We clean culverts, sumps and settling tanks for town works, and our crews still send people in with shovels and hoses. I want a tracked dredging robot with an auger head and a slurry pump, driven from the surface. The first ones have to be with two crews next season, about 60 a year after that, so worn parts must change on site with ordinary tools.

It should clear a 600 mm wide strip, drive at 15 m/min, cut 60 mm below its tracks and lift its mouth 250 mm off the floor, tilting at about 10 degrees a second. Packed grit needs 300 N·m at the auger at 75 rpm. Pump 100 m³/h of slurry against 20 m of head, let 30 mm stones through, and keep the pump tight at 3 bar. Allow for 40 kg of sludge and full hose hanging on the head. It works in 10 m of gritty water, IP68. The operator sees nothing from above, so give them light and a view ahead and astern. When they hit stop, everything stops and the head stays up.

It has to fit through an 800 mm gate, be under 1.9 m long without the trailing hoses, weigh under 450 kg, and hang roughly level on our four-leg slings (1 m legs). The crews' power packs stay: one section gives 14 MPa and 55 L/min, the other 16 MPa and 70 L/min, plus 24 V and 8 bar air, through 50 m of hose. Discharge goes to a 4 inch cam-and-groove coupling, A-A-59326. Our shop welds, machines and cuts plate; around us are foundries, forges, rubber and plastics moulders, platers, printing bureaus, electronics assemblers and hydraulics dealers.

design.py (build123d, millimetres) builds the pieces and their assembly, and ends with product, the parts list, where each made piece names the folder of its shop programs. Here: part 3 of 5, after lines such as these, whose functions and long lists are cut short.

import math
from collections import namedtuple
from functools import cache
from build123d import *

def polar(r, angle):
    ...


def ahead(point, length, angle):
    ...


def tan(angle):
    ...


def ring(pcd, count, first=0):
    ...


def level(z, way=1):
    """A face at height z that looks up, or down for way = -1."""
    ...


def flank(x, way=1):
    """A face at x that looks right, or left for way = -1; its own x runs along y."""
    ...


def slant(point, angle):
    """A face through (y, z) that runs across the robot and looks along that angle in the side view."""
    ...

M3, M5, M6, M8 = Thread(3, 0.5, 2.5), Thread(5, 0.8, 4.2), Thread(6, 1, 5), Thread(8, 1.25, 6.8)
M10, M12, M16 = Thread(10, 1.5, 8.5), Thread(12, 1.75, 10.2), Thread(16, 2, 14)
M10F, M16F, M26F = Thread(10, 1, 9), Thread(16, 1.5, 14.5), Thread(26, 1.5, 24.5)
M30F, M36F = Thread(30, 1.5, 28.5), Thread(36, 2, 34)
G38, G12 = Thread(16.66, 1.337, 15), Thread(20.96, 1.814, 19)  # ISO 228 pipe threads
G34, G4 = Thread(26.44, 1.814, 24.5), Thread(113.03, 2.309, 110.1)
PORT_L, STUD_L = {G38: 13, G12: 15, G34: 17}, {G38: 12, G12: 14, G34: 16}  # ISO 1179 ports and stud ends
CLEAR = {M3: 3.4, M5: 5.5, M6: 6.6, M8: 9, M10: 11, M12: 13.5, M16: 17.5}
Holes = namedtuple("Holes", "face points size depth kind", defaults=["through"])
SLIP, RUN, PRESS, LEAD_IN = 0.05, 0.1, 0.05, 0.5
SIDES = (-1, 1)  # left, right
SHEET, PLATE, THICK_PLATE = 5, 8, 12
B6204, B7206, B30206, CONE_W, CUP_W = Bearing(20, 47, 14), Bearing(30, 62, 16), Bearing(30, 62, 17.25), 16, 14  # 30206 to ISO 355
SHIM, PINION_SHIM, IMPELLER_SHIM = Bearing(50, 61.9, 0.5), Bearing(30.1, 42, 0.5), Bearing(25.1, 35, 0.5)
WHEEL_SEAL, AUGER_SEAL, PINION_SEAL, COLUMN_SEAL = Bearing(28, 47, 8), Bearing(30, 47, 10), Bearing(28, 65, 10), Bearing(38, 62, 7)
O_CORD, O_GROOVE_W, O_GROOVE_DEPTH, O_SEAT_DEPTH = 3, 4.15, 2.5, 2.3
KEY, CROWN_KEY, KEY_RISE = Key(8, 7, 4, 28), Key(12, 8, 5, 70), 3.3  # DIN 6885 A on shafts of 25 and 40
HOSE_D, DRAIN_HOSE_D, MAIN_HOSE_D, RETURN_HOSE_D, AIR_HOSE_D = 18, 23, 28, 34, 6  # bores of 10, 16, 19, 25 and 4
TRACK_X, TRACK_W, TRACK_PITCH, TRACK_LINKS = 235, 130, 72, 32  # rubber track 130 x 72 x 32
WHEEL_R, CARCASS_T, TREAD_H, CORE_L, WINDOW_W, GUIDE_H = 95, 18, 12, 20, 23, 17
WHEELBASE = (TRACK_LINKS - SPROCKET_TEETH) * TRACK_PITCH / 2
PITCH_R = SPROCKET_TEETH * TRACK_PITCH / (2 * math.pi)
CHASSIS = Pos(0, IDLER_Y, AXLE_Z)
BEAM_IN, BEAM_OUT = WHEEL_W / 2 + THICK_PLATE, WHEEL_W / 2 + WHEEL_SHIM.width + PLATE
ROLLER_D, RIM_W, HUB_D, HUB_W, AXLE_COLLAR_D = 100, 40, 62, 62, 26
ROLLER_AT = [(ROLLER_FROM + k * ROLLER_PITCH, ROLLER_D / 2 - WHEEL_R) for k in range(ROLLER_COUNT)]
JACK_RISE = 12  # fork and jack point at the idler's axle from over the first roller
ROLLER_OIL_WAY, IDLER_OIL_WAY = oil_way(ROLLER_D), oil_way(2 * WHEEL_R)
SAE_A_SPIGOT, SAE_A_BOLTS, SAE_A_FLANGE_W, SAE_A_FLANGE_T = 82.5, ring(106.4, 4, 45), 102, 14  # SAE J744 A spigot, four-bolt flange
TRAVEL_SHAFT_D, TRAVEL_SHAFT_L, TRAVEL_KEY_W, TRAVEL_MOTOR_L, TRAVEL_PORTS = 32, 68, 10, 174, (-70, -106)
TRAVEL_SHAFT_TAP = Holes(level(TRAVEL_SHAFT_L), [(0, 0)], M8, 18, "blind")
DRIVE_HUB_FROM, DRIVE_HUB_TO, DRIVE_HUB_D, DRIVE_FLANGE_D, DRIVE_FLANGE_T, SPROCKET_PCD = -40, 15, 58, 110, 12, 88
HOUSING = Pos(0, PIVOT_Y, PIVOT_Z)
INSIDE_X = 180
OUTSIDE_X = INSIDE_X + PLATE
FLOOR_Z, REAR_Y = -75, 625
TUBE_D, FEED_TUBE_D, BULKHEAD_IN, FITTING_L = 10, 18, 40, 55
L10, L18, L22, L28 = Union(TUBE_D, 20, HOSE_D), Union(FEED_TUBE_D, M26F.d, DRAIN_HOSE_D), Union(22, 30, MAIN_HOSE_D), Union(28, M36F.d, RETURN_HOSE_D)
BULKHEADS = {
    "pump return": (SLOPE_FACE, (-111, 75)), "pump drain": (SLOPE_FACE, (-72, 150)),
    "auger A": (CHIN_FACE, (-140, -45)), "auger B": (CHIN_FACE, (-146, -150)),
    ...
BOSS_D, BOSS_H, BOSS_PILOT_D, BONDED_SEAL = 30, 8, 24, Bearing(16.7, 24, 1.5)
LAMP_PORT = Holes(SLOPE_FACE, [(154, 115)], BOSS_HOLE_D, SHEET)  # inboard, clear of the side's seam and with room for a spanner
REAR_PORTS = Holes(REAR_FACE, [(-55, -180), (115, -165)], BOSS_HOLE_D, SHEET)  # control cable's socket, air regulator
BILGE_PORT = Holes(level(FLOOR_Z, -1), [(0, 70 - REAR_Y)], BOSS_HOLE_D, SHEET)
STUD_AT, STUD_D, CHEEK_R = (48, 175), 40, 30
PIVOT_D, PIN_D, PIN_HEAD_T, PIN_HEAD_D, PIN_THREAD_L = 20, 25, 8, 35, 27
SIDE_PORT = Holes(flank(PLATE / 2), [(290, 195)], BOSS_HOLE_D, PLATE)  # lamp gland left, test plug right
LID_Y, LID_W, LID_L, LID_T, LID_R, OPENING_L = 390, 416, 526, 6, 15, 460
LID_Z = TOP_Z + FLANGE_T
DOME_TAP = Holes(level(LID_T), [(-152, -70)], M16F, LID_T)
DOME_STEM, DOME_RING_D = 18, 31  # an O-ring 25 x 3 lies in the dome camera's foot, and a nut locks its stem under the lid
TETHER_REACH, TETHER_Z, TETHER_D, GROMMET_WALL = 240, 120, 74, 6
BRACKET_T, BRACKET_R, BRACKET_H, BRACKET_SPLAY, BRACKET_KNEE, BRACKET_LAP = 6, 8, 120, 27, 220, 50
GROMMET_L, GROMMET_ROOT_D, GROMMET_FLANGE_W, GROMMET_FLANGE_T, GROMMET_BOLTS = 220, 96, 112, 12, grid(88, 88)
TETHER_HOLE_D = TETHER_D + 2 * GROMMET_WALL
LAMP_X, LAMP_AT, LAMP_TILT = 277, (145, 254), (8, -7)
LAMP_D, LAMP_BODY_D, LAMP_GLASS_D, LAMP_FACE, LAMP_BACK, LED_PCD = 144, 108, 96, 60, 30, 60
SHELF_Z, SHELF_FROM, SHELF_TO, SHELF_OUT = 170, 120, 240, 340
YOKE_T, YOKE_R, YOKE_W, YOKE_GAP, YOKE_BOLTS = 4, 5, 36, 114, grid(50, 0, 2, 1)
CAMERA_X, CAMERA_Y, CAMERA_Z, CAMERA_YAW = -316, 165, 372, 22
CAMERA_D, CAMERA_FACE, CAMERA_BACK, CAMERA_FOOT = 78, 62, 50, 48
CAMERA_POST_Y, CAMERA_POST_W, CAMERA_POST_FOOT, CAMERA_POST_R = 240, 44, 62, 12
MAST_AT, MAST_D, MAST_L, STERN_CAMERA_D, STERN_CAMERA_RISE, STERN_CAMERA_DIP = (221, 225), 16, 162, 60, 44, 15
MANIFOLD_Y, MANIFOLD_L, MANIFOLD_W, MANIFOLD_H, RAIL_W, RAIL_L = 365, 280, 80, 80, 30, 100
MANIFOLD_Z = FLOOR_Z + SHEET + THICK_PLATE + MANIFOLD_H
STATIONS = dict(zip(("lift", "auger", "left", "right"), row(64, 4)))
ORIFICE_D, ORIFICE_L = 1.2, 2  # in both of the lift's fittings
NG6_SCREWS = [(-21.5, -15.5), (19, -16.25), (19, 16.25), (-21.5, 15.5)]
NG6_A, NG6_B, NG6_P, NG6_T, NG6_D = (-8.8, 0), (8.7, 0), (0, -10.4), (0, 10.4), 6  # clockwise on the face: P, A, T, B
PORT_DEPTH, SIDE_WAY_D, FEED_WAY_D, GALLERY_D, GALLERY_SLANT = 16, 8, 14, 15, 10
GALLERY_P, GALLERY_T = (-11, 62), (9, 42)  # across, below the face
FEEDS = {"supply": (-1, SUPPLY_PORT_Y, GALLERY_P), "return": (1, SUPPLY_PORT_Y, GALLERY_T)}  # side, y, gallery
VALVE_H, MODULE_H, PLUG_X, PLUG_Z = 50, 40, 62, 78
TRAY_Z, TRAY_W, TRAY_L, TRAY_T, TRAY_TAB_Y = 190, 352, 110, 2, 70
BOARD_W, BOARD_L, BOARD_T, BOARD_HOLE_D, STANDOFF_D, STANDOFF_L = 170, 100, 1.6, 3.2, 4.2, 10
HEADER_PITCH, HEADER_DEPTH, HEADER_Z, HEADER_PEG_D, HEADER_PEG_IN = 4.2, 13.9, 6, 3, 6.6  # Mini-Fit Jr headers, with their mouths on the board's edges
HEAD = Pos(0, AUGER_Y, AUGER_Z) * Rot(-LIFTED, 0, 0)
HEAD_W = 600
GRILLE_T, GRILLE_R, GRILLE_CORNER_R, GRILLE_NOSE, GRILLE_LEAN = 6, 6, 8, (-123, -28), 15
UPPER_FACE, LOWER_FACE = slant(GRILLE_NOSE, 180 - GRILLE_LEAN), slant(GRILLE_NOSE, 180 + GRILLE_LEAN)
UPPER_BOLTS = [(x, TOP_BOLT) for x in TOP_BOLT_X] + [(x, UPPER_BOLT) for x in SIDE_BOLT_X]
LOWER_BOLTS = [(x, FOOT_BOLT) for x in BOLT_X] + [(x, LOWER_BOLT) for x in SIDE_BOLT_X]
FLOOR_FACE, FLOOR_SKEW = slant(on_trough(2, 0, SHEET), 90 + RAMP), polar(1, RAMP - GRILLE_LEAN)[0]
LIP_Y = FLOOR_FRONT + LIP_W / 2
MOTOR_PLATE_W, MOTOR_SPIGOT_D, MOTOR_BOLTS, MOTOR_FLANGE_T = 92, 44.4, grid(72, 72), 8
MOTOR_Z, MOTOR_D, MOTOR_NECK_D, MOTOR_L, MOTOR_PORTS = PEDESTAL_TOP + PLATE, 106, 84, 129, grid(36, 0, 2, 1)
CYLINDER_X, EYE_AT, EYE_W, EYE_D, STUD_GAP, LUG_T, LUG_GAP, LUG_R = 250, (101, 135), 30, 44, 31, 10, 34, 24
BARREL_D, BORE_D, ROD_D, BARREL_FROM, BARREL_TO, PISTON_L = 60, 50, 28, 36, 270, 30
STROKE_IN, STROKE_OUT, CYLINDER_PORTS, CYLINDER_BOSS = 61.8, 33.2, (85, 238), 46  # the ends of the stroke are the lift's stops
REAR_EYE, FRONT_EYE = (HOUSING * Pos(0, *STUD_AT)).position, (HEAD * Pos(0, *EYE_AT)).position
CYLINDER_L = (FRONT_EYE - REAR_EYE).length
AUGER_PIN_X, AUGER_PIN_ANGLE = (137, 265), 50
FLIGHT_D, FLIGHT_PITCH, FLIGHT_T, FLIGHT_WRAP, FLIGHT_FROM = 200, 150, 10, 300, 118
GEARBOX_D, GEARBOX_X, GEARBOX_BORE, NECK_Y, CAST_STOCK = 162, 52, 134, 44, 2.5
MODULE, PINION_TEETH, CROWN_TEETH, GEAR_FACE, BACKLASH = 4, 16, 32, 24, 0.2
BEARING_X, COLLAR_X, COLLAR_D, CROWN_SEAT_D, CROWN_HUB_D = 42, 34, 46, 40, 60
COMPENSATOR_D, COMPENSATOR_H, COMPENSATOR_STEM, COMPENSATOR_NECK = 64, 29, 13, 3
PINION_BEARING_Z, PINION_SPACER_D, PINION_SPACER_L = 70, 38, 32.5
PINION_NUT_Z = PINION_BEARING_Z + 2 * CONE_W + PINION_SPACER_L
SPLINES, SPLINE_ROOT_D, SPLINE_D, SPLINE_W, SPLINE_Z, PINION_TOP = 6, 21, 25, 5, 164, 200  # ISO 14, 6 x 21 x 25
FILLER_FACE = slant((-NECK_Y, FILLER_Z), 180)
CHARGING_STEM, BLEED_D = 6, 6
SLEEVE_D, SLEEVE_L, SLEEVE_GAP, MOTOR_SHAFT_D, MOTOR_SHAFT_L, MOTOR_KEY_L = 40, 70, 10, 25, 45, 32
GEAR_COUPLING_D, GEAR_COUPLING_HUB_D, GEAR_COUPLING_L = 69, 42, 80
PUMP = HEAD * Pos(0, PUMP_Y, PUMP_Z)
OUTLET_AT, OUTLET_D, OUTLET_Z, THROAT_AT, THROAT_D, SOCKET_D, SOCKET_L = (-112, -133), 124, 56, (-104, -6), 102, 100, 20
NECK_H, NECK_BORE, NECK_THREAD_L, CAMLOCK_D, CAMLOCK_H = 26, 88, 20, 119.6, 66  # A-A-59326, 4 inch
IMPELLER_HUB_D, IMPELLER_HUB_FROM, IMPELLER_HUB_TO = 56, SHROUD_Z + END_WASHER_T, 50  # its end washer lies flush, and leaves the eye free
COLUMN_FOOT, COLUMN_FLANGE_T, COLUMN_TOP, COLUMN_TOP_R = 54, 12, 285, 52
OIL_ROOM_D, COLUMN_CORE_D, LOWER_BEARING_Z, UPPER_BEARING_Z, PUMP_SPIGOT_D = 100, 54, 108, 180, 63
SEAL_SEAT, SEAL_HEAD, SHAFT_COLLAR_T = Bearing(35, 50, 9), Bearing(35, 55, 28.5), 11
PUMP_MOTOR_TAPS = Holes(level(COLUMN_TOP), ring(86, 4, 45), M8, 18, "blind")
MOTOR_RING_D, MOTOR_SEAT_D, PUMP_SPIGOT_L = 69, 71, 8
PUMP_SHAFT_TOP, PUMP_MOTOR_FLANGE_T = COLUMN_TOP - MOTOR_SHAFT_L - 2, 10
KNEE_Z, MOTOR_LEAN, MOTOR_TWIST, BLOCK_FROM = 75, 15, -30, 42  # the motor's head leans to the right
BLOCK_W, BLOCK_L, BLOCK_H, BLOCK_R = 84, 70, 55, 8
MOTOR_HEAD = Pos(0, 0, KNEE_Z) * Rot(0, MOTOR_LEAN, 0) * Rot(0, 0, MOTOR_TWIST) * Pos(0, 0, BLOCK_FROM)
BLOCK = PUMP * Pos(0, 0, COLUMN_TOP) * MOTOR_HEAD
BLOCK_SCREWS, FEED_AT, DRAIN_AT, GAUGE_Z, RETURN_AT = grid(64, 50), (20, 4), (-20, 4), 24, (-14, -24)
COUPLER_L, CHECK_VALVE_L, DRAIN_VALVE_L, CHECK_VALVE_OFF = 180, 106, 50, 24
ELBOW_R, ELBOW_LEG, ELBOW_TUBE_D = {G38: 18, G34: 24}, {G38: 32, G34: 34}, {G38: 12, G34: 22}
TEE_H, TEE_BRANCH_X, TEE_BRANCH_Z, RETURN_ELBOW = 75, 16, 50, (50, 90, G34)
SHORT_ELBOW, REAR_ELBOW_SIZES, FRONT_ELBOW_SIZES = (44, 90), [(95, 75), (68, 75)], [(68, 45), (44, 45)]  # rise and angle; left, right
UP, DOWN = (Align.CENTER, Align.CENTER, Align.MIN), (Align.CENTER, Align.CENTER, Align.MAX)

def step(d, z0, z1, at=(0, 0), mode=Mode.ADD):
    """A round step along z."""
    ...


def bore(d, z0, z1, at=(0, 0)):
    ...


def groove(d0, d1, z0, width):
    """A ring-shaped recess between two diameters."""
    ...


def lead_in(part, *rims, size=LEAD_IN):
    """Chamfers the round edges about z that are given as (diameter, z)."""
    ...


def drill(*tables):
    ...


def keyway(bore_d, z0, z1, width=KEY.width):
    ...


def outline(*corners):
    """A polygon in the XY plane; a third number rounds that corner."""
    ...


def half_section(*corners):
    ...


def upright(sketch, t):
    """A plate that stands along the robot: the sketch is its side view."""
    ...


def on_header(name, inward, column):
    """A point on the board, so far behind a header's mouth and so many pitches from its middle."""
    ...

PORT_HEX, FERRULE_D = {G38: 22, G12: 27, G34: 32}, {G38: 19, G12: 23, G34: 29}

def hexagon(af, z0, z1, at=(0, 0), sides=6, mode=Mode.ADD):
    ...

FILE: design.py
def make_ring_weld(d, leg):
    """Fillet weld round a stud that stands on z = 0."""
    with BuildPart() as bead:
        Torus(d / 2, leg)
        bore(2 * d, -leg, 0)
        bore(d, 0, leg)
    return bead.part


def make_block(*size):
    with BuildPart() as block:
        Box(*size, align=UP)
    return block.part


def make_key(size):
    with BuildPart() as key:
        with BuildSketch(Plane((-size.seat, 0, 0), (0, 0, 1), (1, 0, 0))):
            SlotOverall(size.length, size.width)
        extrude(amount=size.height)
    return key.part


def make_slotted_nut(thread=M30F, outside=45):
    with BuildPart() as nut:
        revolve(half_section((thread.d / 2, 0), (outside / 2 - 3, 0), (outside / 2, 2), (outside / 2, 7), (thread.d / 2, 7)), Axis.Z)
        with PolarLocations(outside / 2, 4):
            Box(4, 5, 7, align=UP, mode=Mode.SUBTRACT)
    return nut.part


def make_seal_head():
    """Turning half of the mechanical seal: spring, bellows and, on top, its carbide ring."""
    with BuildPart() as head:
        step(SEAL_HEAD.outside, 0, SEAL_HEAD.width - 4)
        step(SEAL_SEAT.outside - 4, 0, SEAL_HEAD.width)
        bore(SEAL_HEAD.bore - PRESS, 0, SEAL_HEAD.width)
        for z in range(4, 20, 5):
            groove(SEAL_HEAD.outside - 6, SEAL_HEAD.outside + 1, z, 2)
    return head.part


def make_grease_nipple():
    with BuildPart() as nipple:
        step(M6.d, -6, 12)
        hexagon(8, 0, 3)
        groove(4.5, 7, 5, 3)
        lead_in(nipple, (M6.d, 12), size=1.5)
    return nipple.part


def bevel_teeth(teeth, mate, turn):
    """Straight bevel teeth that point at the origin, and the half section (r, z) of their root cone from toe to heel."""
    cone, reach = math.degrees(math.atan2(teeth, mate)), MODULE * math.hypot(teeth, mate) / 2
    back = reach * tan(cone)
    involute = lambda r: math.tan(a := math.acos(min(back * polar(1, 20)[0] / r, 1))) - a
    half = lambda h: (back + h) * ((math.pi * MODULE / 2 - BACKLASH) / (2 * back) + involute(back) - involute(back + h))
    flank_line = [(half(MODULE * h), MODULE * h) for h in (-1.7, -0.5, 0, 0.45, 0.9)]
    way = Vector(polar(1, cone)[1], 0, polar(1, cone)[0])
    ends = [Plane(way * reach * f, (0, -1, 0), way) * outline(*[(s * x * f, h * f) for s in SIDES for x, h in flank_line[::s]]) for f in (1 - GEAR_FACE / reach, 1)]
    with BuildPart() as tooth:
        loft(ends, ruled=True)
    root = [ahead(polar(reach * f, 90 - cone), 1.25 * MODULE * f, 180 - cone) for f in (1 - (GEAR_FACE + 0.5) / reach, 1 + 0.5 / reach)]
    return [Rot(0, 0, turn + 360 * k / teeth) * tooth.part for k in range(teeth)], root


def splines(play=0):
    with BuildSketch() as sketch:
        with PolarLocations(SPLINE_D / 2, SPLINES):
            Rectangle(SPLINE_D / 2, SPLINE_W - play)
        Circle((SPLINE_ROOT_D - play) / 2)
        Circle((SPLINE_D - play) / 2, mode=Mode.INTERSECT)
    return sketch.sketch


def make_bevel_pinion():
    teeth, (toe, heel) = bevel_teeth(PINION_TEETH, CROWN_TEETH, 0)
    shoulder, thread_end = PINION_BEARING_Z - PINION_SHIM.width, PINION_NUT_Z + 8
    with BuildPart() as pinion:
        revolve(half_section((0, toe[1]), toe, heel, (PINION_SHIM.outside / 2, shoulder), (0, shoulder)), Axis.Z)
        add(teeth)
        step(B30206.bore, shoulder, thread_end)
        step(PINION_SEAL.bore, thread_end, SPLINE_Z)
        lead_in(pinion, (B30206.bore, thread_end), (PINION_SEAL.bore, SPLINE_Z))
        extrude(Pos(0, 0, SPLINE_Z) * splines(SLIP), PINION_TOP - SPLINE_Z)
    return pinion.part


def make_gear_coupling():
    """Crowned teeth in a greased, sealed sleeve let the motor stand a little off the pinion's axis."""
    middle, web = GEAR_COUPLING_L / 2, PINION_TOP + 1 - SPLINE_Z
    with BuildPart() as coupling:
        step(GEAR_COUPLING_HUB_D, 0, GEAR_COUPLING_L)
        step(GEAR_COUPLING_D, middle - 25, middle + 25)
        extrude(splines(), web, mode=Mode.SUBTRACT)
        bore(MOTOR_SHAFT_D, web, GEAR_COUPLING_L)
        lead_in(coupling, (MOTOR_SHAFT_D, GEAR_COUPLING_L), *[(GEAR_COUPLING_D, middle + s * 25) for s in SIDES], size=1)
        keyway(MOTOR_SHAFT_D, web, GEAR_COUPLING_L)
    return coupling.part


def make_compensator():
    """A sprung diaphragm holds the gearbox's oil 0.3 bar over the water round it."""
    with BuildPart() as can:
        step(M16F.d, -COMPENSATOR_STEM, -COMPENSATOR_NECK)
        step(M16F.core, -COMPENSATOR_NECK, 1)
        step(COMPENSATOR_D, 1, COMPENSATOR_H)
        lead_in(can, (COMPENSATOR_D, 1), size=3)
        lead_in(can, (COMPENSATOR_D, COMPENSATOR_H), size=5)
        hexagon(8, COMPENSATOR_H - 5, COMPENSATOR_H, mode=Mode.SUBTRACT)
        bore(6, -COMPENSATOR_STEM, 5)
    return can.part


def make_charging_valve():
    """Takes the slide-on coupler of a hand pump; a sprung ball keeps the oil in."""
    with BuildPart() as valve:
        step(M10F.d, -CHARGING_STEM, 11)
        hexagon(17, 1, 5)
        step(16, 8, 11)
        lead_in(valve, (16, 11), size=1)
    return valve.part


def make_crown_wheel():
    teeth, (toe, heel) = bevel_teeth(CROWN_TEETH, PINION_TEETH, 180 / CROWN_TEETH - AUGER_PIN_ANGLE - 90)
    with BuildPart() as wheel_part:
        revolve(half_section((0, toe[1] + 1), (toe[0] - 1, toe[1] + 1), toe, heel, (heel[0] - 1, BEARING_X - 2), (0, BEARING_X - 2)), Axis.Z)
        add(teeth)
        step(CROWN_HUB_D, -COLLAR_X, BEARING_X - 2)
        step(COLLAR_D, 0, BEARING_X)
        bore(CROWN_SEAT_D, -COLLAR_X, BEARING_X)
        keyway(CROWN_SEAT_D, -COLLAR_X, BEARING_X, CROWN_KEY.width)
    return wheel_part.part


def make_track():
    """Rubber over steel cores: tread bars outside, guide lugs inside, and a window for a tooth between two cores."""
    def station(run):
        """Frame on the wheels' line of centres, so far along the track from under the sprocket; its z points outward."""
        wrap, run = math.pi * PITCH_R, run % (TRACK_LINKS * TRACK_PITCH)
        front, run = divmod(run, wrap + WHEELBASE)
        here = Pos(0, WHEELBASE / 2 - max(run - wrap, 0), 0) * Rot(180 + math.degrees(min(run, wrap) / PITCH_R), 0, 0)
        return Pos(0, WHEELBASE / 2, 0) * Rot(180 * front, 0, 0) * here

    outside, guide_x = WHEEL_R + CARCASS_T, RIM_W / 2 + 1
    with BuildPart() as link:
        upright(outline((-19, outside - 4), (19, outside - 4), (11, outside + TREAD_H), (-11, outside + TREAD_H)), TRACK_W - 2)
        for s in SIDES:
            extrude(flank(s * guide_x) * outline((-13, WHEEL_R + 2), (13, WHEEL_R + 2), (7, WHEEL_R - GUIDE_H), (-7, WHEEL_R - GUIDE_H)), s * 12)
    with BuildPart() as window:
        half = TRACK_PITCH / 2 - CORE_L / 2
        upright(outline((-half + 4, WHEEL_R - 8), (half - 4, WHEEL_R - 8), (half, WHEEL_R + 6), (half - 5, outside + 2), (5 - half, outside + 2), (-half, WHEEL_R + 6)), WINDOW_W)
    with BuildPart() as track:
        with BuildSketch(Plane.YZ):
            with Locations((WHEELBASE / 2, 0)):
                SlotCenterToCenter(WHEELBASE, 2 * outside)
                SlotCenterToCenter(WHEELBASE, 2 * WHEEL_R, mode=Mode.SUBTRACT)
        extrude(amount=TRACK_W / 2, both=True)
        add([station((k + 0.5) * TRACK_PITCH) * window.part for k in range(TRACK_LINKS)], mode=Mode.SUBTRACT)
        add([station(k * TRACK_PITCH) * link.part for k in range(TRACK_LINKS)])
    return track.part


def cover_bolts(pcd, z0, z1):
    """The seven bolts that hold an orbital motor's gear set and end cover."""
    for at in ring(pcd, 7, -90):
        step(18, *sorted((z0, z0 + (z1 - z0) / 4)), at)
        hexagon(14, *sorted((z0, z1)), at)


def make_motor_shaft(d, length, key_w, key_l, tapped=False):
    """Output of a hydraulic motor with its key, along +z from the mounting face; the spool runs inside the motor."""
    with BuildPart() as shaft:
        step(d + 3, -50, length - key_l - 9)
        step(d - SLIP, 0, length)
        lead_in(shaft, (d - SLIP, length), size=1)
        with BuildSketch(Plane((0, 0, length - 3 - key_l / 2), (0, 0, 1), (1, 0, 0))):
            SlotOverall(key_l, key_w - SLIP)
        extrude(amount=d / 2 + 3)
        if tapped:
            drill(TRAVEL_SHAFT_TAP)
    return shaft.part


TRAVEL_PORT_HOLES = Holes(Plane((-58, 0, 0), (0, 0, 1), (-1, 0, 0)), [(z, 0) for z in TRAVEL_PORTS], G12, PORT_L[G12], "blind")


def make_travel_motor():
    end = 8 - TRAVEL_MOTOR_L
    with BuildPart() as motor:
        revolve(half_section((0, 6), (SAE_A_SPIGOT / 2, 6), (SAE_A_SPIGOT / 2, 0), (38, 0), (38, -54), (54, -66), (54, -112), (52, -112), (52, end, 2), (0, end)), Axis.Z)
        with BuildSketch():
            RectangleRounded(SAE_A_FLANGE_W, SAE_A_FLANGE_W, 13)
        extrude(amount=-SAE_A_FLANGE_T)
        with Locations(TRAVEL_PORT_HOLES.face), Locations((sum(TRAVEL_PORTS) / 2, 0)):
            Box(68, 36, 25, align=DOWN)
        for z in (-120, end + 10):
            groove(102, 105, z, 1)
        cover_bolts(80, end, -TRAVEL_MOTOR_L)
        bore(TRAVEL_SHAFT_D + 3 + RUN, -50 - RUN, 6)
        drill(Holes(level(0), SAE_A_BOLTS, CLEAR[M12], SAE_A_FLANGE_T), TRAVEL_PORT_HOLES)
    return motor.part


AUGER_PORT_HOLES = Holes(slant((62, 37), 0), MOTOR_PORTS, G12, PORT_L[G12], "blind")


def make_auger_motor():
    neck, body = MOTOR_NECK_D / 2, MOTOR_D / 2
    with BuildPart() as motor:
        with BuildSketch():
            RectangleRounded(MOTOR_PLATE_W - 2, MOTOR_PLATE_W - 2, 7)
        extrude(amount=MOTOR_FLANGE_T)
        revolve(half_section((0, -3), (MOTOR_SPIGOT_D / 2, -3), (MOTOR_SPIGOT_D / 2, 0), (neck, 0), (neck, 59, 3), (body, 70, 2), (body, 94),
                             (body - 1, 95), (body - 1, MOTOR_L, 4), (0, MOTOR_L)), Axis.Z)
        for z in (99, MOTOR_L - 10):  # seams of distributor plate, gear set and end cover
            groove(MOTOR_D - 4, MOTOR_D, z, 0.8)
        with Locations(AUGER_PORT_HOLES.face):
            Box(68, 34, 40, align=DOWN)
        for at in MOTOR_BOLTS:
            bore(22, MOTOR_FLANGE_T, 24 if at[1] < 0 else 60, at)
        cover_bolts(80, MOTOR_L, MOTOR_L + 9)
        bore(MOTOR_SHAFT_D + 3 + RUN, -3, 50 + RUN)
        drill(Holes(level(MOTOR_FLANGE_T), MOTOR_BOLTS, CLEAR[M8], MOTOR_FLANGE_T), AUGER_PORT_HOLES)
    return motor.part


RETURN_FACE = Plane((RETURN_AT[0], -BLOCK_L / 2, RETURN_AT[1]), (1, 0, 0), (0, -1, 0))
PUMP_MOTOR_HOLES = [Holes(Plane(MOTOR_HEAD), BLOCK_SCREWS, M8, 16, "blind"), Holes(Plane(MOTOR_HEAD * RETURN_FACE.location), [(0, 0)], G34, PORT_L[G34], "blind")]


def make_pump_motor():
    with BuildPart() as motor:
        step(PUMP_SPIGOT_D - SLIP, -PUMP_SPIGOT_L, 0)
        step(2 * COLUMN_TOP_R, 0, PUMP_MOTOR_FLANGE_T)
        step(BLOCK_W, 0, KNEE_Z)
        with BuildSketch(MOTOR_HEAD):
            RectangleRounded(BLOCK_W, BLOCK_L, BLOCK_R)
        extrude(amount=-BLOCK_FROM - 15)
        for at in PUMP_MOTOR_TAPS.points:
            bore(21, PUMP_MOTOR_FLANGE_T, 46, at)
        bore(MOTOR_SHAFT_D + 3 + RUN, -PUMP_SPIGOT_L, 50 + RUN)
        drill(Holes(level(PUMP_MOTOR_FLANGE_T), PUMP_MOTOR_TAPS.points, CLEAR[M8], PUMP_MOTOR_FLANGE_T), *PUMP_MOTOR_HOLES,
              Holes(Plane(MOTOR_HEAD), [FEED_AT], 14, 20), Holes(Plane(MOTOR_HEAD), [DRAIN_AT], 8, 20))
    return motor.part


def cylinder_eye():
    Cylinder(EYE_D / 2, EYE_W, rotation=(0, 90, 0))
    Cylinder(PIN_D / 2, EYE_W, rotation=(0, 90, 0), mode=Mode.SUBTRACT)


PISTON_STOP = BARREL_TO - 38
CYLINDER_PORT_HOLES = Holes(Plane((0, CYLINDER_BOSS, 0), (0, 0, 1), (0, 1, 0)), [(z, 0) for z in CYLINDER_PORTS], G38, PORT_L[G38], "blind")


def make_cylinder_barrel():
    """From the rear eye along +z; the ports look up."""
    with BuildPart() as barrel:
        with Locations((0, 0, PIN_D / 2 + 1)):
            Box(EYE_W - 2, 32, BARREL_FROM, align=UP)
        cylinder_eye()
        step(BARREL_D, BARREL_FROM, BARREL_TO)
        lead_in(barrel, (BARREL_D, BARREL_FROM), size=5)
        lead_in(barrel, (BARREL_D, BARREL_TO), size=1.5)
        with Locations(CYLINDER_PORT_HOLES.face), Locations(*CYLINDER_PORT_HOLES.points):
            Cylinder(14, 22, align=DOWN)
        fillet(barrel.edges(Select.NEW), 4)  # the welds round the port bosses
        groove(BARREL_D - 2, BARREL_D + 1, BARREL_TO - 12, 1)
        bore(BORE_D, PISTON_STOP - STROKE_OUT - PISTON_L - STROKE_IN, PISTON_STOP)
        bore(ROD_D + 6, CYLINDER_PORTS[0] - 6, CYLINDER_PORTS[1] + 6)
        bore(ROD_D + RUN, PISTON_STOP, BARREL_TO)
        drill(CYLINDER_PORT_HOLES, CYLINDER_PORT_HOLES._replace(size=6, depth=CYLINDER_BOSS))
    return barrel.part


def make_cylinder_rod():
    """From the rod's eye along -z."""
    piston = PISTON_STOP - STROKE_OUT - CYLINDER_L
    with BuildPart() as rod:
        step(ROD_D, piston, -PIN_D / 2 - 1)
        step(EYE_W + 4, -52, -LUG_R - 4)
        lead_in(rod, (EYE_W + 4, -52), (EYE_W + 4, -LUG_R - 4), size=2)
        step(BORE_D - RUN, piston - PISTON_L, piston)
        groove(BORE_D - 3, BORE_D, piston - PISTON_L / 2 - 3, 6)
        cylinder_eye()
    return rod.part


def swivel(thread):
    """Stud end and swivel nut of a hose fitting, up to z = 24."""
    step(thread.d, -STUD_L[thread], 0)
    step(thread.d - 2, 0, 10)
    hexagon(PORT_HEX[thread], 0, 7)
    hexagon(PORT_HEX[thread] - 1, 10, 24)


def make_hose_fitting(thread):
    with BuildPart() as fitting:
        swivel(thread)
        step(thread.d - 4, 24, 28)
        step(FERRULE_D[thread], 27, FITTING_L)
        bore(thread.d - 7, -STUD_L[thread], FITTING_L)
    return fitting.part


def make_restrictor_fitting():
    """Its orifice sets the lift's speed, and keeps the pressure that pilots the check valve open while the head sinks."""
    with BuildPart() as fitting:
        add(make_hose_fitting(G38))
        step(G38.d - 2, 0, ORIFICE_L)
        bore(ORIFICE_D, 0, ORIFICE_L)
    return fitting.part


def elbow_end(rise, angle, thread=G38):
    """Where the hose leaves an elbow that turns toward +x; its z runs along the hose."""
    r = ELBOW_R[thread]
    return Pos(r, 0, rise - r) * Rot(0, angle, 0) * Pos(-r, 0, ELBOW_LEG[thread])


def make_elbow(rise, angle, thread=G38):
    r, tube = ELBOW_R[thread], ELBOW_TUBE_D[thread]
    with BuildPart() as elbow:
        swivel(thread)
        step(tube, 24, rise - r)
        with BuildSketch(Plane.XY.offset(rise - r)):
            Circle(tube / 2)
        revolve(axis=Axis((r, 0, rise - r), (0, 1, 0)), revolution_arc=angle)
        with Locations(elbow_end(rise, angle, thread)):
            Cylinder(tube / 2, ELBOW_LEG[thread], align=DOWN)
            Cylinder(FERRULE_D[thread] / 2, 22, align=DOWN)
    return elbow.part


TEE_PORTS = [Holes(level(TEE_H), [(0, 0)], G38, PORT_L[G38]), Holes(flank(TEE_BRANCH_X), [(0, TEE_BRANCH_Z)], G38, PORT_L[G38])]


def make_tee():
    with BuildPart() as tee:
        step(G38.d, -STUD_L[G38], TEE_H)
        hexagon(PORT_HEX[G38], 0, 13)
        hexagon(PORT_HEX[G38], TEE_H - 15, TEE_H)
        with Locations(TEE_PORTS[1].face), Locations(*TEE_PORTS[1].points):
            Cylinder(G38.d / 2 + 2, TEE_BRANCH_X, align=DOWN)
        drill(*TEE_PORTS)
    return tee.part


def make_bulkhead(union):
    with BuildPart() as bulkhead:
        step(union.shank, -BULKHEAD_IN, 30)
        hexagon(union.shank + 7, 0, 8)
        hexagon(union.shank + 4, 12, 27)
        step(union.hose + 5, 30, FITTING_L)
        bore(union.tube, -BULKHEAD_IN, FITTING_L)
    return bulkhead.part


RETURN_TEE_NUT, RETURN_TEE_L, RETURN_TEE_BRANCH = 14, 62, (40, 32)
REDUCER_NUT, REDUCER_L = 12, 28


def make_drain_reducer():
    """On the inner end of the drain's bulkhead: it takes the 10 mm tube from the pump motor's case."""
    with BuildPart() as reducer:
        hexagon(32, -REDUCER_NUT, 6)
        step(M16F.d, 0, REDUCER_L)
        hexagon(19, REDUCER_L - 15, REDUCER_L)
        bore(M26F.d, -REDUCER_NUT, 0)
        bore(L10.tube, 0, REDUCER_L)
    return reducer.part


def make_return_tee():
    """On the inner end of the return's bulkhead: the pump's oil comes in along it, the valves' oil by the branch."""
    branch = Plane((RETURN_TEE_BRANCH[0], 0, RETURN_TEE_BRANCH[1]), (0, 1, 0), (1, 0, 0))
    with BuildPart() as tee:
        hexagon(41, -RETURN_TEE_NUT, 8)
        step(L22.shank + 2, 0, RETURN_TEE_L)
        hexagon(36, RETURN_TEE_L - 14, RETURN_TEE_L)
        with Locations(branch):
            Cylinder(L18.shank / 2, RETURN_TEE_BRANCH[0], align=DOWN)
            Cylinder(16, 14, align=DOWN)
            Cylinder(L18.tube / 2, RETURN_TEE_BRANCH[0], align=DOWN, mode=Mode.SUBTRACT)
        bore(M36F.d, -RETURN_TEE_NUT, 0)
        bore(L22.tube, 0, RETURN_TEE_L)
    return tee.part


def make_plug(thread, head_d, head_h):
    with BuildPart() as plug:
        step(thread.d, -STUD_L[G38], 0)
        step(head_d, 0, head_h)
        lead_in(plug, (head_d, head_h), size=1)
        hexagon(head_d / 3, 1, head_h, mode=Mode.SUBTRACT)
    return plug.part


LAMP_GLAND_STEM = 15


def make_gland(cable_d):
    """Its long thread lines the whole boss, and its hexagon covers the bonded seal."""
    with BuildPart() as gland:
        step(M16F.d, -LAMP_GLAND_STEM, 7)
        hexagon(22, 0, 3.5)
        step(21.2, 6, 25)
        lead_in(gland, (21.2, 25), size=3)
        bore(cable_d, -LAMP_GLAND_STEM, 25)
    return gland.part


SOCKET_STEM, SOCKET_NOSE, CONTROL_PLUG_L = 12, 26, 64


def make_control_socket():
    with BuildPart() as socket:
        step(M16F.d, -SOCKET_STEM, 0)
        hexagon(22, 0, 8)
        step(20, 8, SOCKET_NOSE)
    return socket.part


def make_control_plug():
    """Moulded onto the cable, with a locking sleeve."""
    with BuildPart() as plug:
        step(28, 10, 42)
        step(18, 42, CONTROL_PLUG_L)
        bore(20, 10, SOCKET_NOSE)
        lead_in(plug, (28, 42), (18, CONTROL_PLUG_L), size=3)
    return plug.part


def make_grommet():
    """Bend restrictor: its tapered sleeve spreads a sideways pull over a wide bend, and its spigot lines the bracket's hole."""
    spigot = TETHER_HOLE_D - 2 * LEAD_IN
    with BuildPart() as grommet:
        with BuildSketch():
            RectangleRounded(GROMMET_FLANGE_W, GROMMET_FLANGE_W, 12)
        extrude(amount=GROMMET_FLANGE_T)
        Cone(GROMMET_ROOT_D / 2, TETHER_D / 2 + 3, GROMMET_L, align=UP)
        step(spigot, -2 * BRACKET_T, 0)
        bore(TETHER_D, -2 * BRACKET_T, GROMMET_L)
        lead_in(grommet, (spigot, -2 * BRACKET_T), (TETHER_D, -2 * BRACKET_T), (TETHER_D, GROMMET_L), size=2)
        drill(Holes(level(GROMMET_FLANGE_T), GROMMET_BOLTS, CLEAR[M8], GROMMET_FLANGE_T))
    return grommet.part


REGULATOR_L = 55


def make_air_regulator():
    """Holds the air in the valve housing 0.2 bar over the water round it, going down and coming up."""
    with BuildPart() as regulator:
        step(M16F.d, -SOCKET_STEM, REGULATOR_L - 10)
        hexagon(22, 0, 8)
        step(56, 12, 38)
        step(10, 0, REGULATOR_L)
        lead_in(regulator, (56, 12), (56, 38), size=4)
        bore(4, -SOCKET_STEM, REGULATOR_L)
    return regulator.part


CHECK_VALVE_PORT = Holes(Plane((0, CHECK_VALVE_L, CHECK_VALVE_OFF), (1, 0, 0), (0, 1, 0)), [(0, 0)], G34, PORT_L[G34])


def make_check_valve():
    """In the pump motor's return, on a swivel elbow."""
    with BuildPart() as valve:
        step(G34.d, -STUD_L[G34], CHECK_VALVE_OFF)
        hexagon(PORT_HEX[G34], 0, 6)
        with Locations((0, 0, CHECK_VALVE_OFF)):
            Sphere(14)
        with Locations(CHECK_VALVE_PORT.face):
            Cylinder(12, CHECK_VALVE_L, align=DOWN)
        for af, below, length in ((31, 0, 70), (32, 72, 7), (28, 81, 10)):
            with BuildSketch(CHECK_VALVE_PORT.face.offset(-below)):
                RegularPolygon(af / 2, 6, major_radius=False)
            extrude(amount=-length)
        drill(CHECK_VALVE_PORT)
    return valve.part


DRAIN_VALVE_PORT = Holes(level(DRAIN_VALVE_L), [(0, 0)], G38, PORT_L[G38])


def make_drain_valve():
    with BuildPart() as valve:
        step(G38.d, -STUD_L[G38], 20)
        hexagon(PORT_HEX[G38], 0, 16)
        hexagon(PORT_HEX[G38], 18, DRAIN_VALVE_L)
        drill(DRAIN_VALVE_PORT)
    return valve.part


def make_quick_coupling():
    """ISO 7241 A, 3/4 inch, both halves coupled."""
    with BuildPart() as coupling:
        step(G34.d, -STUD_L[G34], COUPLER_L)
        for d, z0, z1 in ((30, 0, 12), (34, 16, 30), (38, 31, 52), (40, 53, 104), (36, 105, 138), (30, COUPLER_L - 8, COUPLER_L)):
            step(d, z0, z1)
        for z in (72, 78, 84):
            groove(38, 41, z, 2)
        hexagon(34, 144, COUPLER_L - 10)
        bore(14, -STUD_L[G34], COUPLER_L)
    return coupling.part


def make_dust_cap():
    """Hangs by the ear at its origin."""
    with BuildPart() as cap:
        with Locations((0, 0, -34)):
            Cylinder(26, 34, rotation=(90, 0, 0))
            fillet(cap.edges().filter_by(GeomType.CIRCLE).sort_by(Axis.Y)[0], 5)
        with Locations((0, 3, -34)):
            Cylinder(21, 28, rotation=(90, 0, 0), mode=Mode.SUBTRACT)
        step(8, -10, 0)
    return cap.part


def make_camlock_adapter():
    r = CAMLOCK_D / 2
    with BuildPart() as adapter:
        with BuildSketch(Plane.XZ):
            with BuildLine():
                Polyline((r, 48), (r, CAMLOCK_H - 3), (r - 3, CAMLOCK_H), (r - 8, CAMLOCK_H), (r - 10, -15), (G4.d / 2, -15), (G4.d / 2, 0), (r, 0), (r, 25))
                ThreePointArc((r, 25), (r - 5, 36.5), (r, 48))
            make_face()
        revolve(axis=Axis.Z)
        with BuildSketch():
            RegularPolygon(64, 8, major_radius=False, rotation=22.5)
            Circle(r - 2, mode=Mode.SUBTRACT)
        extrude(amount=12)
    return adapter.part


VALVE_GRIP = 22

def valve_body(height):
    with Locations((-1, 0, 0)):
        Box(68, 46, height, align=UP)
    drill(Holes(level(height), NG6_SCREWS, CLEAR[M5], height), Holes(level(12), [NG6_A, NG6_B, NG6_P, NG6_T], NG6_D, 12))


def make_solenoid_valve():
    with BuildPart() as valve:
        valve_body(VALVE_H)
        drill(Holes(level(VALVE_H), NG6_SCREWS, 9.5, VALVE_H - VALVE_GRIP))
        for s in SIDES:
            with Locations(flank(s * 33 - 1, s)), Locations((0, s * VALVE_H / 2)):
                Cylinder(22, 58, align=UP)
                Cylinder(14, 72, align=UP)
            with Locations((s * PLUG_X, 0, VALVE_H - 10)):
                Box(30, 28, 30, align=UP)
            step(14, VALVE_H, PLUG_Z, (s * PLUG_X, 0))
    return valve.part


def make_sandwich_valve():
    with BuildPart() as module:
        valve_body(MODULE_H)
        for s in SIDES:
            with BuildSketch(flank(s * 33 - 1, s)):
                with Locations((0, s * MODULE_H / 2)):
                    RegularPolygon(12, 6, major_radius=False)
            extrude(amount=24)
    return module.part


LAMP_TAPS = [Holes(flank(s * YOKE_GAP / 2, s), [(0, 0)], M8, 12, "blind") for s in SIDES]
LAMP_FLOOR = LAMP_FACE - 16


def make_lamp_body():
    """From the pivot; the beam runs along +z."""
    with BuildPart() as lamp:
        step(LAMP_BODY_D, -LAMP_BACK, LAMP_FLOOR + 2)
        step(LAMP_D, LAMP_FLOOR + 2, LAMP_FACE)
        step(18, -LAMP_BACK - 18, 0)
        bore(LAMP_GLASS_D, LAMP_FLOOR, LAMP_FACE)
        lead_in(lamp, (LAMP_D, LAMP_FACE), (LAMP_BODY_D, -LAMP_BACK), (LAMP_GLASS_D, LAMP_FACE), size=3)
        groove(LAMP_D - 2, LAMP_D + 1, LAMP_FACE - 8, 1)
        Cylinder(11, YOKE_GAP, rotation=(0, 90, 0))
        for at in ring((LAMP_D + LAMP_GLASS_D) / 2, 6, 30):  # the bezel's screws
            bore(12, LAMP_FACE - 3, LAMP_FACE, at)
            step(9, LAMP_FACE - 3, LAMP_FACE, at)
            hexagon(4, LAMP_FACE - 2, LAMP_FACE, at, mode=Mode.SUBTRACT)
        drill(*LAMP_TAPS)
    return lamp.part


def make_led_mask(d, pcd, count, led_d, lens_d=0):
    with BuildPart() as mask:
        step(d, 0, 6)
        drill(Holes(level(6), ring(pcd, count), led_d, 6))
        if lens_d:
            bore(lens_d, 2, 6)
    return mask.part


def make_leds(d, pcd, count, led_d):
    with BuildPart() as leds:
        step(d, 0, 1)
        for at in ring(pcd, count):
            step(led_d, 1, 7.5, at)
    return leds.part


def make_disc(d, t):
    with BuildPart() as disc:
        step(d, 0, t)
    return disc.part


CAMERA_TAP = Holes(slant((-CAMERA_FOOT, 0), 180), [(0, 0)], M8, 13, "blind")
CAMERA_WINDOW_D, CAMERA_FLOOR = 62, CAMERA_FACE - 14


def make_camera_body():
    """Looks along +z, with y up; the hood shades its window."""
    with BuildPart() as camera:
        step(CAMERA_D + 8, -CAMERA_BACK + 15, CAMERA_FACE + 18)
        bore(CAMERA_D + 2, CAMERA_FACE, CAMERA_FACE + 18)
        upright_cut = Plane.YZ * outline((20, CAMERA_FACE + 19), (-CAMERA_D, CAMERA_FACE + 19), (-CAMERA_D, CAMERA_FACE - 50))
        extrude(upright_cut, CAMERA_D, both=True, mode=Mode.SUBTRACT)
        step(CAMERA_D, -CAMERA_BACK, CAMERA_FACE)
        step(16, -CAMERA_BACK - 16, 0)
        bore(CAMERA_WINDOW_D, CAMERA_FLOOR, CAMERA_FACE)
        lead_in(camera, (CAMERA_D, -CAMERA_BACK), size=8)
        with Locations(CAMERA_TAP.face):
            Cylinder(14, 14, align=DOWN)
        drill(CAMERA_TAP)
    return camera.part


STERN_CAMERA = Pos(0, 0, STERN_CAMERA_RISE) * Rot(-90 - STERN_CAMERA_DIP, 0, 0)  # from the stirrup's foot; it looks astern
STERN_CAMERA_L, STIRRUP_T, STIRRUP_W = 90, 2, 24


def make_stern_camera():
    """With the stirrup that it is sold in."""
    half, top = STERN_CAMERA_D / 2 + STIRRUP_T + 2, STERN_CAMERA_RISE + STIRRUP_W / 2
    with BuildPart() as camera:
        with Locations(STERN_CAMERA):
            Cylinder(STERN_CAMERA_D / 2, STERN_CAMERA_L)
            fillet(camera.edges().filter_by(GeomType.CIRCLE).sort_by(Axis.Y)[0], 10)
            Cylinder(7, STERN_CAMERA_L / 2 + 12, align=DOWN)
            Cylinder(6, 2 * half + 6, rotation=(0, 90, 0))
            with Locations((0, 0, STERN_CAMERA_L / 2)):
                Cylinder(STERN_CAMERA_D / 2 - 8, 3, align=DOWN, mode=Mode.SUBTRACT)
        extrude(Plane.XZ * outline((-half, top), (-half, 0, 5), (half, 0, 5), (half, top), (half - STIRRUP_T, top), (half - STIRRUP_T, STIRRUP_T, 3),
                                   (STIRRUP_T - half, STIRRUP_T, 3), (STIRRUP_T - half, top)), STIRRUP_W / 2, both=True)
        step(M8.d, -12, 0)
    return camera.part


def make_dome_camera():
    with BuildPart() as dome:
        revolve(half_section((0, -DOME_STEM), (M16F.d / 2, -DOME_STEM), (M16F.d / 2, 0), (50, 0), (50, 16), (47, 17), (47, 68, 46), (0, 68)), Axis.Z)
        groove(DOME_RING_D - O_CORD - O_GROOVE_W, DOME_RING_D - O_CORD + O_GROOVE_W, 0, O_SEAT_DEPTH)
        with Locations(slant((46, 34), 15)):
            Cylinder(16, 12, mode=Mode.SUBTRACT)
    return dome.part


# ================================================================ places
def outward(side, x, y=0, z=0):
    """A frame on an axis across the robot: its z points out on that side, its x down."""
    return Plane((side * x, y, z), (0, 0, -1), (side, 0, 0)).location


def spots(holes, lift=0):
    """A frame on the mouth of each hole, so far above it."""
    return [holes.face.location * Pos(*point, lift) for point in holes.points]


def ends(z):
    """Frames that look out of both ends of an axis."""
    return [level(s * z, s).location for s in SIDES]


FLIP = Rot(180, 0, 0)
TRACKS = [CHASSIS * Pos(s * TRACK_X, 0, 0) for s in SIDES]
IDLERS = [CHASSIS * outward(s, TRACK_X) for s in SIDES]
ROLLERS = [CHASSIS * outward(s, TRACK_X, *at) for s in SIDES for at in ROLLER_AT]
WHEEL_OIL_WAYS = [IDLER_OIL_WAY] * len(IDLERS) + [ROLLER_OIL_WAY] * len(ROLLERS)
SPROCKETS = [CHASSIS * outward(s, TRACK_X, WHEELBASE) for s in SIDES]
TRAVEL_MOTORS = [place * Pos(0, 0, -BEAM_IN) for place in SPROCKETS]
FORKS = [place * Rot(JACK_RISE, 0, 0) for place in TRACKS]
PORTS = {name: HOUSING * face.location * Pos(*at) for name, (face, at) in BULKHEADS.items()}
SIDE_BOSSES = [HOUSING * outward(s, OUTSIDE_X, *SIDE_PORT.points[0]) for s in SIDES]
BOSSES = SIDE_BOSSES + [HOUSING * at for holes in (LAMP_PORT, REAR_PORTS, BILGE_PORT) for at in spots(holes)]
LEFT_GLAND, TEST_PLUG, RIGHT_GLAND, CONTROL_SOCKET, REGULATOR, BILGE_PLUG = (place * Pos(0, 0, BOSS_H + BONDED_SEAL.width) for place in BOSSES)
LAMP_GLANDS = [LEFT_GLAND, RIGHT_GLAND]
RETURN_TEE, DRAIN_REDUCER = (PORTS[name] * Pos(0, 0, -BULKHEAD_IN) * FLIP for name in ("return", "drain"))
LID = HOUSING * Pos(0, LID_Y, LID_Z)
MANIFOLD = HOUSING * Pos(0, MANIFOLD_Y, MANIFOLD_Z)
MANIFOLD_PORTS = {(name, s): MANIFOLD * outward(s, MANIFOLD_W / 2, y, -PORT_DEPTH) for name, y in STATIONS.items() for s in SIDES}
MANIFOLD_FEEDS = {name: MANIFOLD * outward(s, MANIFOLD_W / 2, y, -below) for name, (s, y, (_, below)) in FEEDS.items()}
GALLERY_ENDS = [MANIFOLD * slant((s * MANIFOLD_L / 2, -below), 90 - 90 * s).location * Pos(x, 0) for s in SIDES for x, below in (GALLERY_P, GALLERY_T)]
VALVES = {name: MANIFOLD * Pos(0, y, MODULE_H) for name, y in STATIONS.items()}
TRAY = HOUSING * Pos(0, MANIFOLD_Y, TRAY_Z)
BOARD = TRAY * Pos(0, 0, STANDOFF_L)
YOKES = [HOUSING * Pos(s * LAMP_X, LAMP_AT[0], SHELF_Z) for s in SIDES]
LAMPS = [HOUSING * Pos(s * LAMP_X, *LAMP_AT) * Rot(90 - tilt, 0, 0) for s, tilt in zip(SIDES, LAMP_TILT)]
CAMERA_POST = HOUSING * Pos(CAMERA_X, CAMERA_POST_Y, SHELF_Z)
CAMERA = HOUSING * Pos(CAMERA_X, CAMERA_Y, CAMERA_Z) * Rot(0, 0, CAMERA_YAW) * Rot(90, 0, 0)
DOME = LID * spots(DOME_TAP)[0]
MAST = HOUSING * Pos(*MAST_AT, SHELF_Z)
UPPER, LOWER = HEAD * UPPER_FACE.location, HEAD * LOWER_FACE.location
GRILLE_BOLTS = [UPPER * Pos(*at) for at in UPPER_BOLTS] + [LOWER * Pos(*at) for at in LOWER_BOLTS]
BEHIND = Pos(0, 0, -GRILLE_T - PLATE)
FLOOR = HEAD * FLOOR_FACE.location
LIP = FLOOR * Pos(0, LIP_Y, -PLATE) * FLIP
AUGER_HALVES = [HEAD * Rot(-AUGER_PIN_ANGLE - 90, 0, 0) * outward(s, 0) for s in SIDES]
FLIGHTS = [HEAD * Plane((s * FLIGHT_FROM, 0, 0), (0, -1, 0), (s, 0, 0)).location for s in SIDES]
HOOD_ENDS = [HEAD * outward(s, HEAD_W / 2) for s in SIDES]
COVERS = [HEAD * flank(s * GEARBOX_X, s).location for s in SIDES]
FILLER = HEAD * FILLER_FACE.location
AUGER_MOTOR = HEAD * Pos(0, 0, MOTOR_Z)
PUMP_MOTOR = PUMP * Pos(0, 0, COLUMN_TOP)
SLEEVE = PUMP_MOTOR * Pos(0, 0, -SLEEVE_GAP - SLEEVE_L)
OUTLET = PUMP * Pos(*OUTLET_AT, OUTLET_Z)
SEAL_HOUSING = PUMP * Pos(0, 0, COLUMN_FOOT)
CHECK_VALVE = BLOCK * RETURN_FACE.location
DRAIN_VALVE = BLOCK * Pos(*DRAIN_AT, BLOCK_H)
COUPLING = BLOCK * Pos(*FEED_AT, BLOCK_H)
RETURN_SWIVEL, DRAIN_SWIVEL = CHECK_VALVE * CHECK_VALVE_PORT.face.location * Rot(0, 0, 175), DRAIN_VALVE * DRAIN_VALVE_PORT.face.location * Rot(0, 0, 170)
DUST_CAPS = [HEAD * Pos(60, 233, 438) * Rot(-12, 0, 0), HEAD * Pos(106, 325, 508) * Rot(0, 0, 80)]
BARRELS = [Plane(REAR_EYE + Vector(s * CYLINDER_X, 0, 0), (1, 0, 0), FRONT_EYE - REAR_EYE).location for s in SIDES]
LEFT_PORTS, RIGHT_PORTS = ([barrel * place * Rot(0, 0, 90) for place in spots(CYLINDER_PORT_HOLES)] for barrel in BARRELS)  # rear, front
TEES = [place * Rot(0, 0, 180) for place in RIGHT_PORTS]
REAR_ELBOWS = [LEFT_PORTS[0] * Rot(0, 0, -5), TEES[0] * Pos(0, 0, TEE_H) * Rot(0, 0, 5)]
FRONT_ELBOWS = [LEFT_PORTS[1] * Rot(0, 0, 50), TEES[1] * Pos(0, 0, TEE_H)]
DROP_ELBOWS = [tee * spots(TEE_PORTS[1])[0] * Rot(0, 0, turn) for tee, turn in zip(TEES, (-25, -90))]
PIN_NUTS = ([HOUSING * outward(-s, -INSIDE_X) for s in SIDES] + [HOUSING * outward(s, CYLINDER_X + STUD_GAP / 2, *STUD_AT) for s in SIDES]
            + [HEAD * outward(-s, LUG_GAP / 2 + LUG_T - CYLINDER_X, *EYE_AT) for s in SIDES])
END_WASHERS = [place * Pos(0, 0, DRIVE_HUB_TO) for place in SPROCKETS] + [PUMP * level(IMPELLER_HUB_FROM, -1).location]

# ================================================================ hoses and cables
CONTROL_CABLE_D, CAMERA_CABLE_D, LAMP_LEAD_D, COIL_LEAD_D, STRAP_D, TIE_D, LANYARD_D = 10, 9, 7, 4, 3.5, 2, 4
GUARD_T, GUARD_PITCH, GUARD_LAP, BEND_RATIO = 1.5, 19, 21, 3.2


def looks(place):
    return (place * Pos(0, 0, 1)).position - place.position


def draped(start, *points, end):
    """A hose that hangs between two fittings; their frames look out along it."""
    return Spline(start.position, *points, end.position, tangents=[looks(start), -looks(end)], tangent_scalars=[1, 1])


def on_head(*points):
    return [(HEAD * Pos(*p)).position for p in points]


def off(place, length):
    return place * Pos(0, 0, length)


def make_hose_guard(path, end, grip_d=FERRULE_D[G38]):
    """Plastic spiral that springs onto the first ferrule and runs on along the hose, to that fraction of its length."""
    inside, half, turns = grip_d / 2 - 0.3, GUARD_PITCH / 2 - 1, round((path.length * end + GUARD_LAP) / GUARD_PITCH)
    band = outline((inside + 1, -half), (inside + 1 + GUARD_T, -half), (inside + GUARD_T, half), (inside, half))
    sections, across = [], Vector(0, 1, 0)
    for k in range(8 * turns + 1):
        run = (path.length * end + GUARD_LAP) * k / (8 * turns) - GUARD_LAP
        at = max(run, 0) / path.length
        way = path % at
        across = way.cross(across.cross(way)).normalized()
        radial = across.rotate(Axis((0, 0, 0), way), 45 * k)
        sections.append(Plane(path @ at + way * min(run, 0), radial, radial.cross(way)) * band)
    with BuildPart() as guard:
        add([Solid.make_loft([face.wire() for face in sections[k:k + 5]]) for k in range(0, 8 * turns, 4)])
    return guard.part


PORT_TIPS = {name: off(place, FITTING_L) for name, place in PORTS.items()}
REAR_TIPS, FRONT_TIPS = ([place * elbow_end(*size) for place, size in zip(*pair)] for pair in ((REAR_ELBOWS, REAR_ELBOW_SIZES), (FRONT_ELBOWS, FRONT_ELBOW_SIZES)))
DROP_TIPS = [place * elbow_end(*SHORT_ELBOW) for place in DROP_ELBOWS]
RETURN_TIP, DRAIN_TIP = RETURN_SWIVEL * elbow_end(*RETURN_ELBOW), DRAIN_SWIVEL * elbow_end(*SHORT_ELBOW)
AUGER_TIPS = [AUGER_MOTOR * at for at in spots(AUGER_PORT_HOLES, FITTING_L)]
TETHER_EYE = HOUSING * Plane((0, REAR_Y + TETHER_REACH, TETHER_Z), (0, 0, 1), (0, 1, 0)).location  # its z points astern, its x up
GROMMET, TETHER_START = off(TETHER_EYE, BRACKET_T), off(TETHER_EYE, -20)
CORES = {name: TETHER_START * Pos(*polar(r, angle)) * FLIP for name, (r, angle) in {  # the angle runs from the top toward the right
    "supply": (22, 196), "return": (19, 97), "riser": (22, -8), "drain": (24, 268), "control": (31, -52),
    "front camera": (32, 29), "stern camera": (32, 47), "air": (34, 62)}.items()}

# the arches and the return loop pass behind the outlet: they leave a 4 inch hose its way up while the head digs
REAR_ARCH = draped(REAR_TIPS[0], (-130, 430, 615), (-73, 391, 632), (-32, 346, 646), (50, 340, 671), (145, 386, 656), end=REAR_TIPS[1])
FRONT_ARCH = draped(FRONT_TIPS[0], (-189, 353, 576), (-119, 396, 595), (-60, 382, 606), (0, 336, 619), (99, 317, 636), (190, 280, 610), end=FRONT_TIPS[1])
# the loops and drops are long enough to keep a radius of three diameters over the whole lift
RETURN_LOOP = draped(RETURN_TIP, *on_head((-90, 341, 660), (-130, 392, 628), (-150, 405, 557), (-133, 373, 464), (-117, 380, 419)), end=PORT_TIPS["pump return"])
DRAIN_LOOP = draped(DRAIN_TIP, *on_head((-34, 408, 664), (-40, 458, 628), (-40, 462, 570), (-52, 437, 515)), end=PORT_TIPS["pump drain"])
DROP_HOSES = [draped(DROP_TIPS[0], (168, 393, 468), (151, 403, 402), (145, 467, 367), end=PORT_TIPS["lift A"]),
              draped(DROP_TIPS[1], (180, 370, 385), (176, 410, 316), (166, 485, 300), end=PORT_TIPS["lift B"])]
AUGER_HOSES = [draped(AUGER_TIPS[0], (-32, 330, 478), (-78, 385, 455), (-138, 425, 408), (-146, 478, 372), end=PORT_TIPS["auger A"]),
               draped(AUGER_TIPS[1], (0, 335, 458), (-60, 382, 425), (-130, 405, 385), (-176, 450, 335), (-172, 520, 283), end=PORT_TIPS["auger B"])]
# the riser's bow pays out as the head goes down to dig
RISER = draped(off(COUPLING, COUPLER_L), (125, 530, 1030), (145, 690, 1145), (125, 910, 1100), (80, 1060, 930), (20, 1170, 715), (0, 1255, 555), end=CORES["riser"])
CAMERA_CABLE = draped(off(CAMERA, -CAMERA_BACK - 16) * FLIP, (-345, 810, 700), (-305, 845, 660), (-255, 852, 670), (-165, 860, 725), (-55, 880, 785), (15, 970, 835),
                      (5, 1090, 850), (22, 1200, 730), (22, 1285, 565), end=CORES["front camera"])
STERN_CABLE = draped(off(off(MAST, MAST_L) * STERN_CAMERA, -STERN_CAMERA_L / 2 - 12) * FLIP, (192, 664, 728), (158, 700, 690), (125, 800, 668), (100, 1000, 700), (85, 1150, 690),
                     (55, 1245, 610), (35, 1300, 525), end=CORES["stern camera"])
GROMMET_TIP = off(GROMMET, GROMMET_L)
TETHER = draped(GROMMET_TIP, (-60, 1830, 452), (-240, 2000, 385), (-470, 2045, 290), (-675, 1995, 200), (-895, 1850, 76), end=Pos(-1130, 1610, TETHER_D / 2 + 2) * Rot(0, 0, 50) * Rot(0, 90, 0))


def round_tether(d, start, end, turns):
    """Points of a strand that is wound on the tether, between two fractions of its length."""
    points, across = [], Vector(0, 0, 1)
    for k in range(1, 8 * turns + 1):
        at = start + (end - start) * k / (8 * turns)
        way = TETHER % at
        across = way.cross(across.cross(way)).normalized()
        points.append(TETHER @ at + across.rotate(Axis((0, 0, 0), way), 45 * k) * (TETHER_D + d) / 2)
    return points


WRAP_EDGE = Spline(*round_tether(TIE_D, 0, 0.97, 30))


def strap(height, cap, *points):
    """Looped round the quick coupling, it hangs down to a dust cap."""
    loop = [(COUPLING * Pos(*polar(20, angle), height - angle / 120)).position for angle in range(0, 331, 30)]
    return Spline(*loop, *on_head(*points), cap.position)


def tie(along):
    """A cable tie round both arches, at that fraction of the rear one."""
    rear, way = REAR_ARCH @ along, REAR_ARCH % along
    front = min((FRONT_ARCH @ (k / 200) for k in range(201)), key=lambda p: abs((p - rear).dot(way)))
    across, r = (rear - front).normalized(), FERRULE_D[G38] / 2 + 2 * GUARD_T + TIE_D
    return Spline(*[(rear if polar(1, angle)[0] > 0 else front) + across.rotate(Axis((0, 0, 0), way), angle) * r for angle in range(15, 360, 30)])


def laid(d, finish, path, *holds):
    """Holds are (body, from, to) along the path; between two of them it hangs free."""
    def marks(start, end):
        count = math.ceil(path.length * (end - start) / max(1.5 * d, 10))
        return [start + (end - start) * k / max(count, 1) for k in range(count + 1)]
    return {"d": d, "finish": finish, "through": [[body, path @ at, path % at] for body, start, end in holds or [("frame", 0, 1)] for at in marks(start, end)]}


def piped(d, finish, *corners):
    """A tube or a lead on the frame that runs straight between its bends."""
    points = [c.position if isinstance(c, Location) else Vector(c) for c in corners]
    ways = [(b - a).normalized() for a, b in zip(points, points[1:])]
    marks = [(points[0], ways[0])]
    for corner, before, after in zip(points[1:], ways, ways[1:]):
        reach = BEND_RATIO * d * tan(before.get_angle(after) / 2)
        marks += [(corner - before * reach, before), (corner + after * reach, after)]
    return {"d": d, "finish": finish, "through": [["frame", *mark] for mark in marks + [(points[-1], ways[-1])]]}


def inside(name, tube_d=TUBE_D):
    """The last bend before a bulkhead, and its inner end."""
    return off(PORTS[name], -BULKHEAD_IN - 3.6 * tube_d), off(PORTS[name], -BULKHEAD_IN)


def housing_tube(port, name, *corners, d=TUBE_D):
    return piped(d, TUBING, off(port, FITTING_L), *corners, *inside(name, d))


def header(name, length=0, column=0):
    """The mouth of a header on the board, and so far out of it."""
    return BOARD * Pos(*on_header(name, -length, column), BOARD_T + HEADER_Z)


def coil_lead(valve, side, name, way, height, reach):
    plug, bend = VALVES[valve] * Pos(side * PLUG_X, 0, PLUG_Z), header(name, reach, side * way).position
    under = [(plug.position.X, plug.position.Y, height), (bend.X, bend.Y, height)]
    return piped(COIL_LEAD_D, "grey rubber", plug, *under, bend, header(name, 0, side * way))


# Oil ISO VG 32, from a power pack with two sections at the surface, through 50 m of tether:
#   14 MPa, 55 L/min by the 19 mm supply hose to the four valves: 30 for the auger, 7.5 for each track, up to 7.5 for the lift;
#   hoses and valves leave the motors 11.3 MPa with warm oil and 9.7 with cold; the tracks need 8.9 for their rating, the auger 7.3;
#   16 MPa, 70 L/min by the 19 mm riser to the pump's motor, switched at the pack; a 19 mm hose and a 22 mm tube lead it past the valves;
#   both come back by the 25 mm return hose; the pump motor's case drains by a 16 mm hose of its own, at under 1 bar.
# Air, 8 bar from the surface, to the regulator on the valve housing: its walls never bear the water's depth.
# 24 V, 7 A (28 V at the cabinet), by 2 x 2.5 mm2 in the control cable, and two contacts a pole in its connector, to the board's 10 A fuse:
#   eight valve coils, 1.25 A each and four at a time, each on a PWM output that measures and holds its current;
#   two lamps, 0.75 A each, on switched outputs with a 1.5 A fuse each; dome camera, 0.15 A, behind a 0.5 A fuse.
# 5 V, 30 mA from the board's regulator, for its controller, the leak probe and the RS-485 pair in the control cable.
# The front and stern cameras have 24 V and their video lines in cables of their own.
# The emergency stops on cabinet and handset drop the 24 V and the pack's contactor: the pump stops, every valve springs to neutral,
# and the valves under them hold the head and the tracks.
RUBBER, WRAPPED, RED, TUBING = "black rubber", "#34383a plastic", "#f0472c plastic", "zinc steel"
CABLES = [
    *[laid(HOSE_D, RUBBER, arch, ("left barrel", 0, 0.5), ("right barrel", 0.55, 1)) for arch in (REAR_ARCH, FRONT_ARCH)],
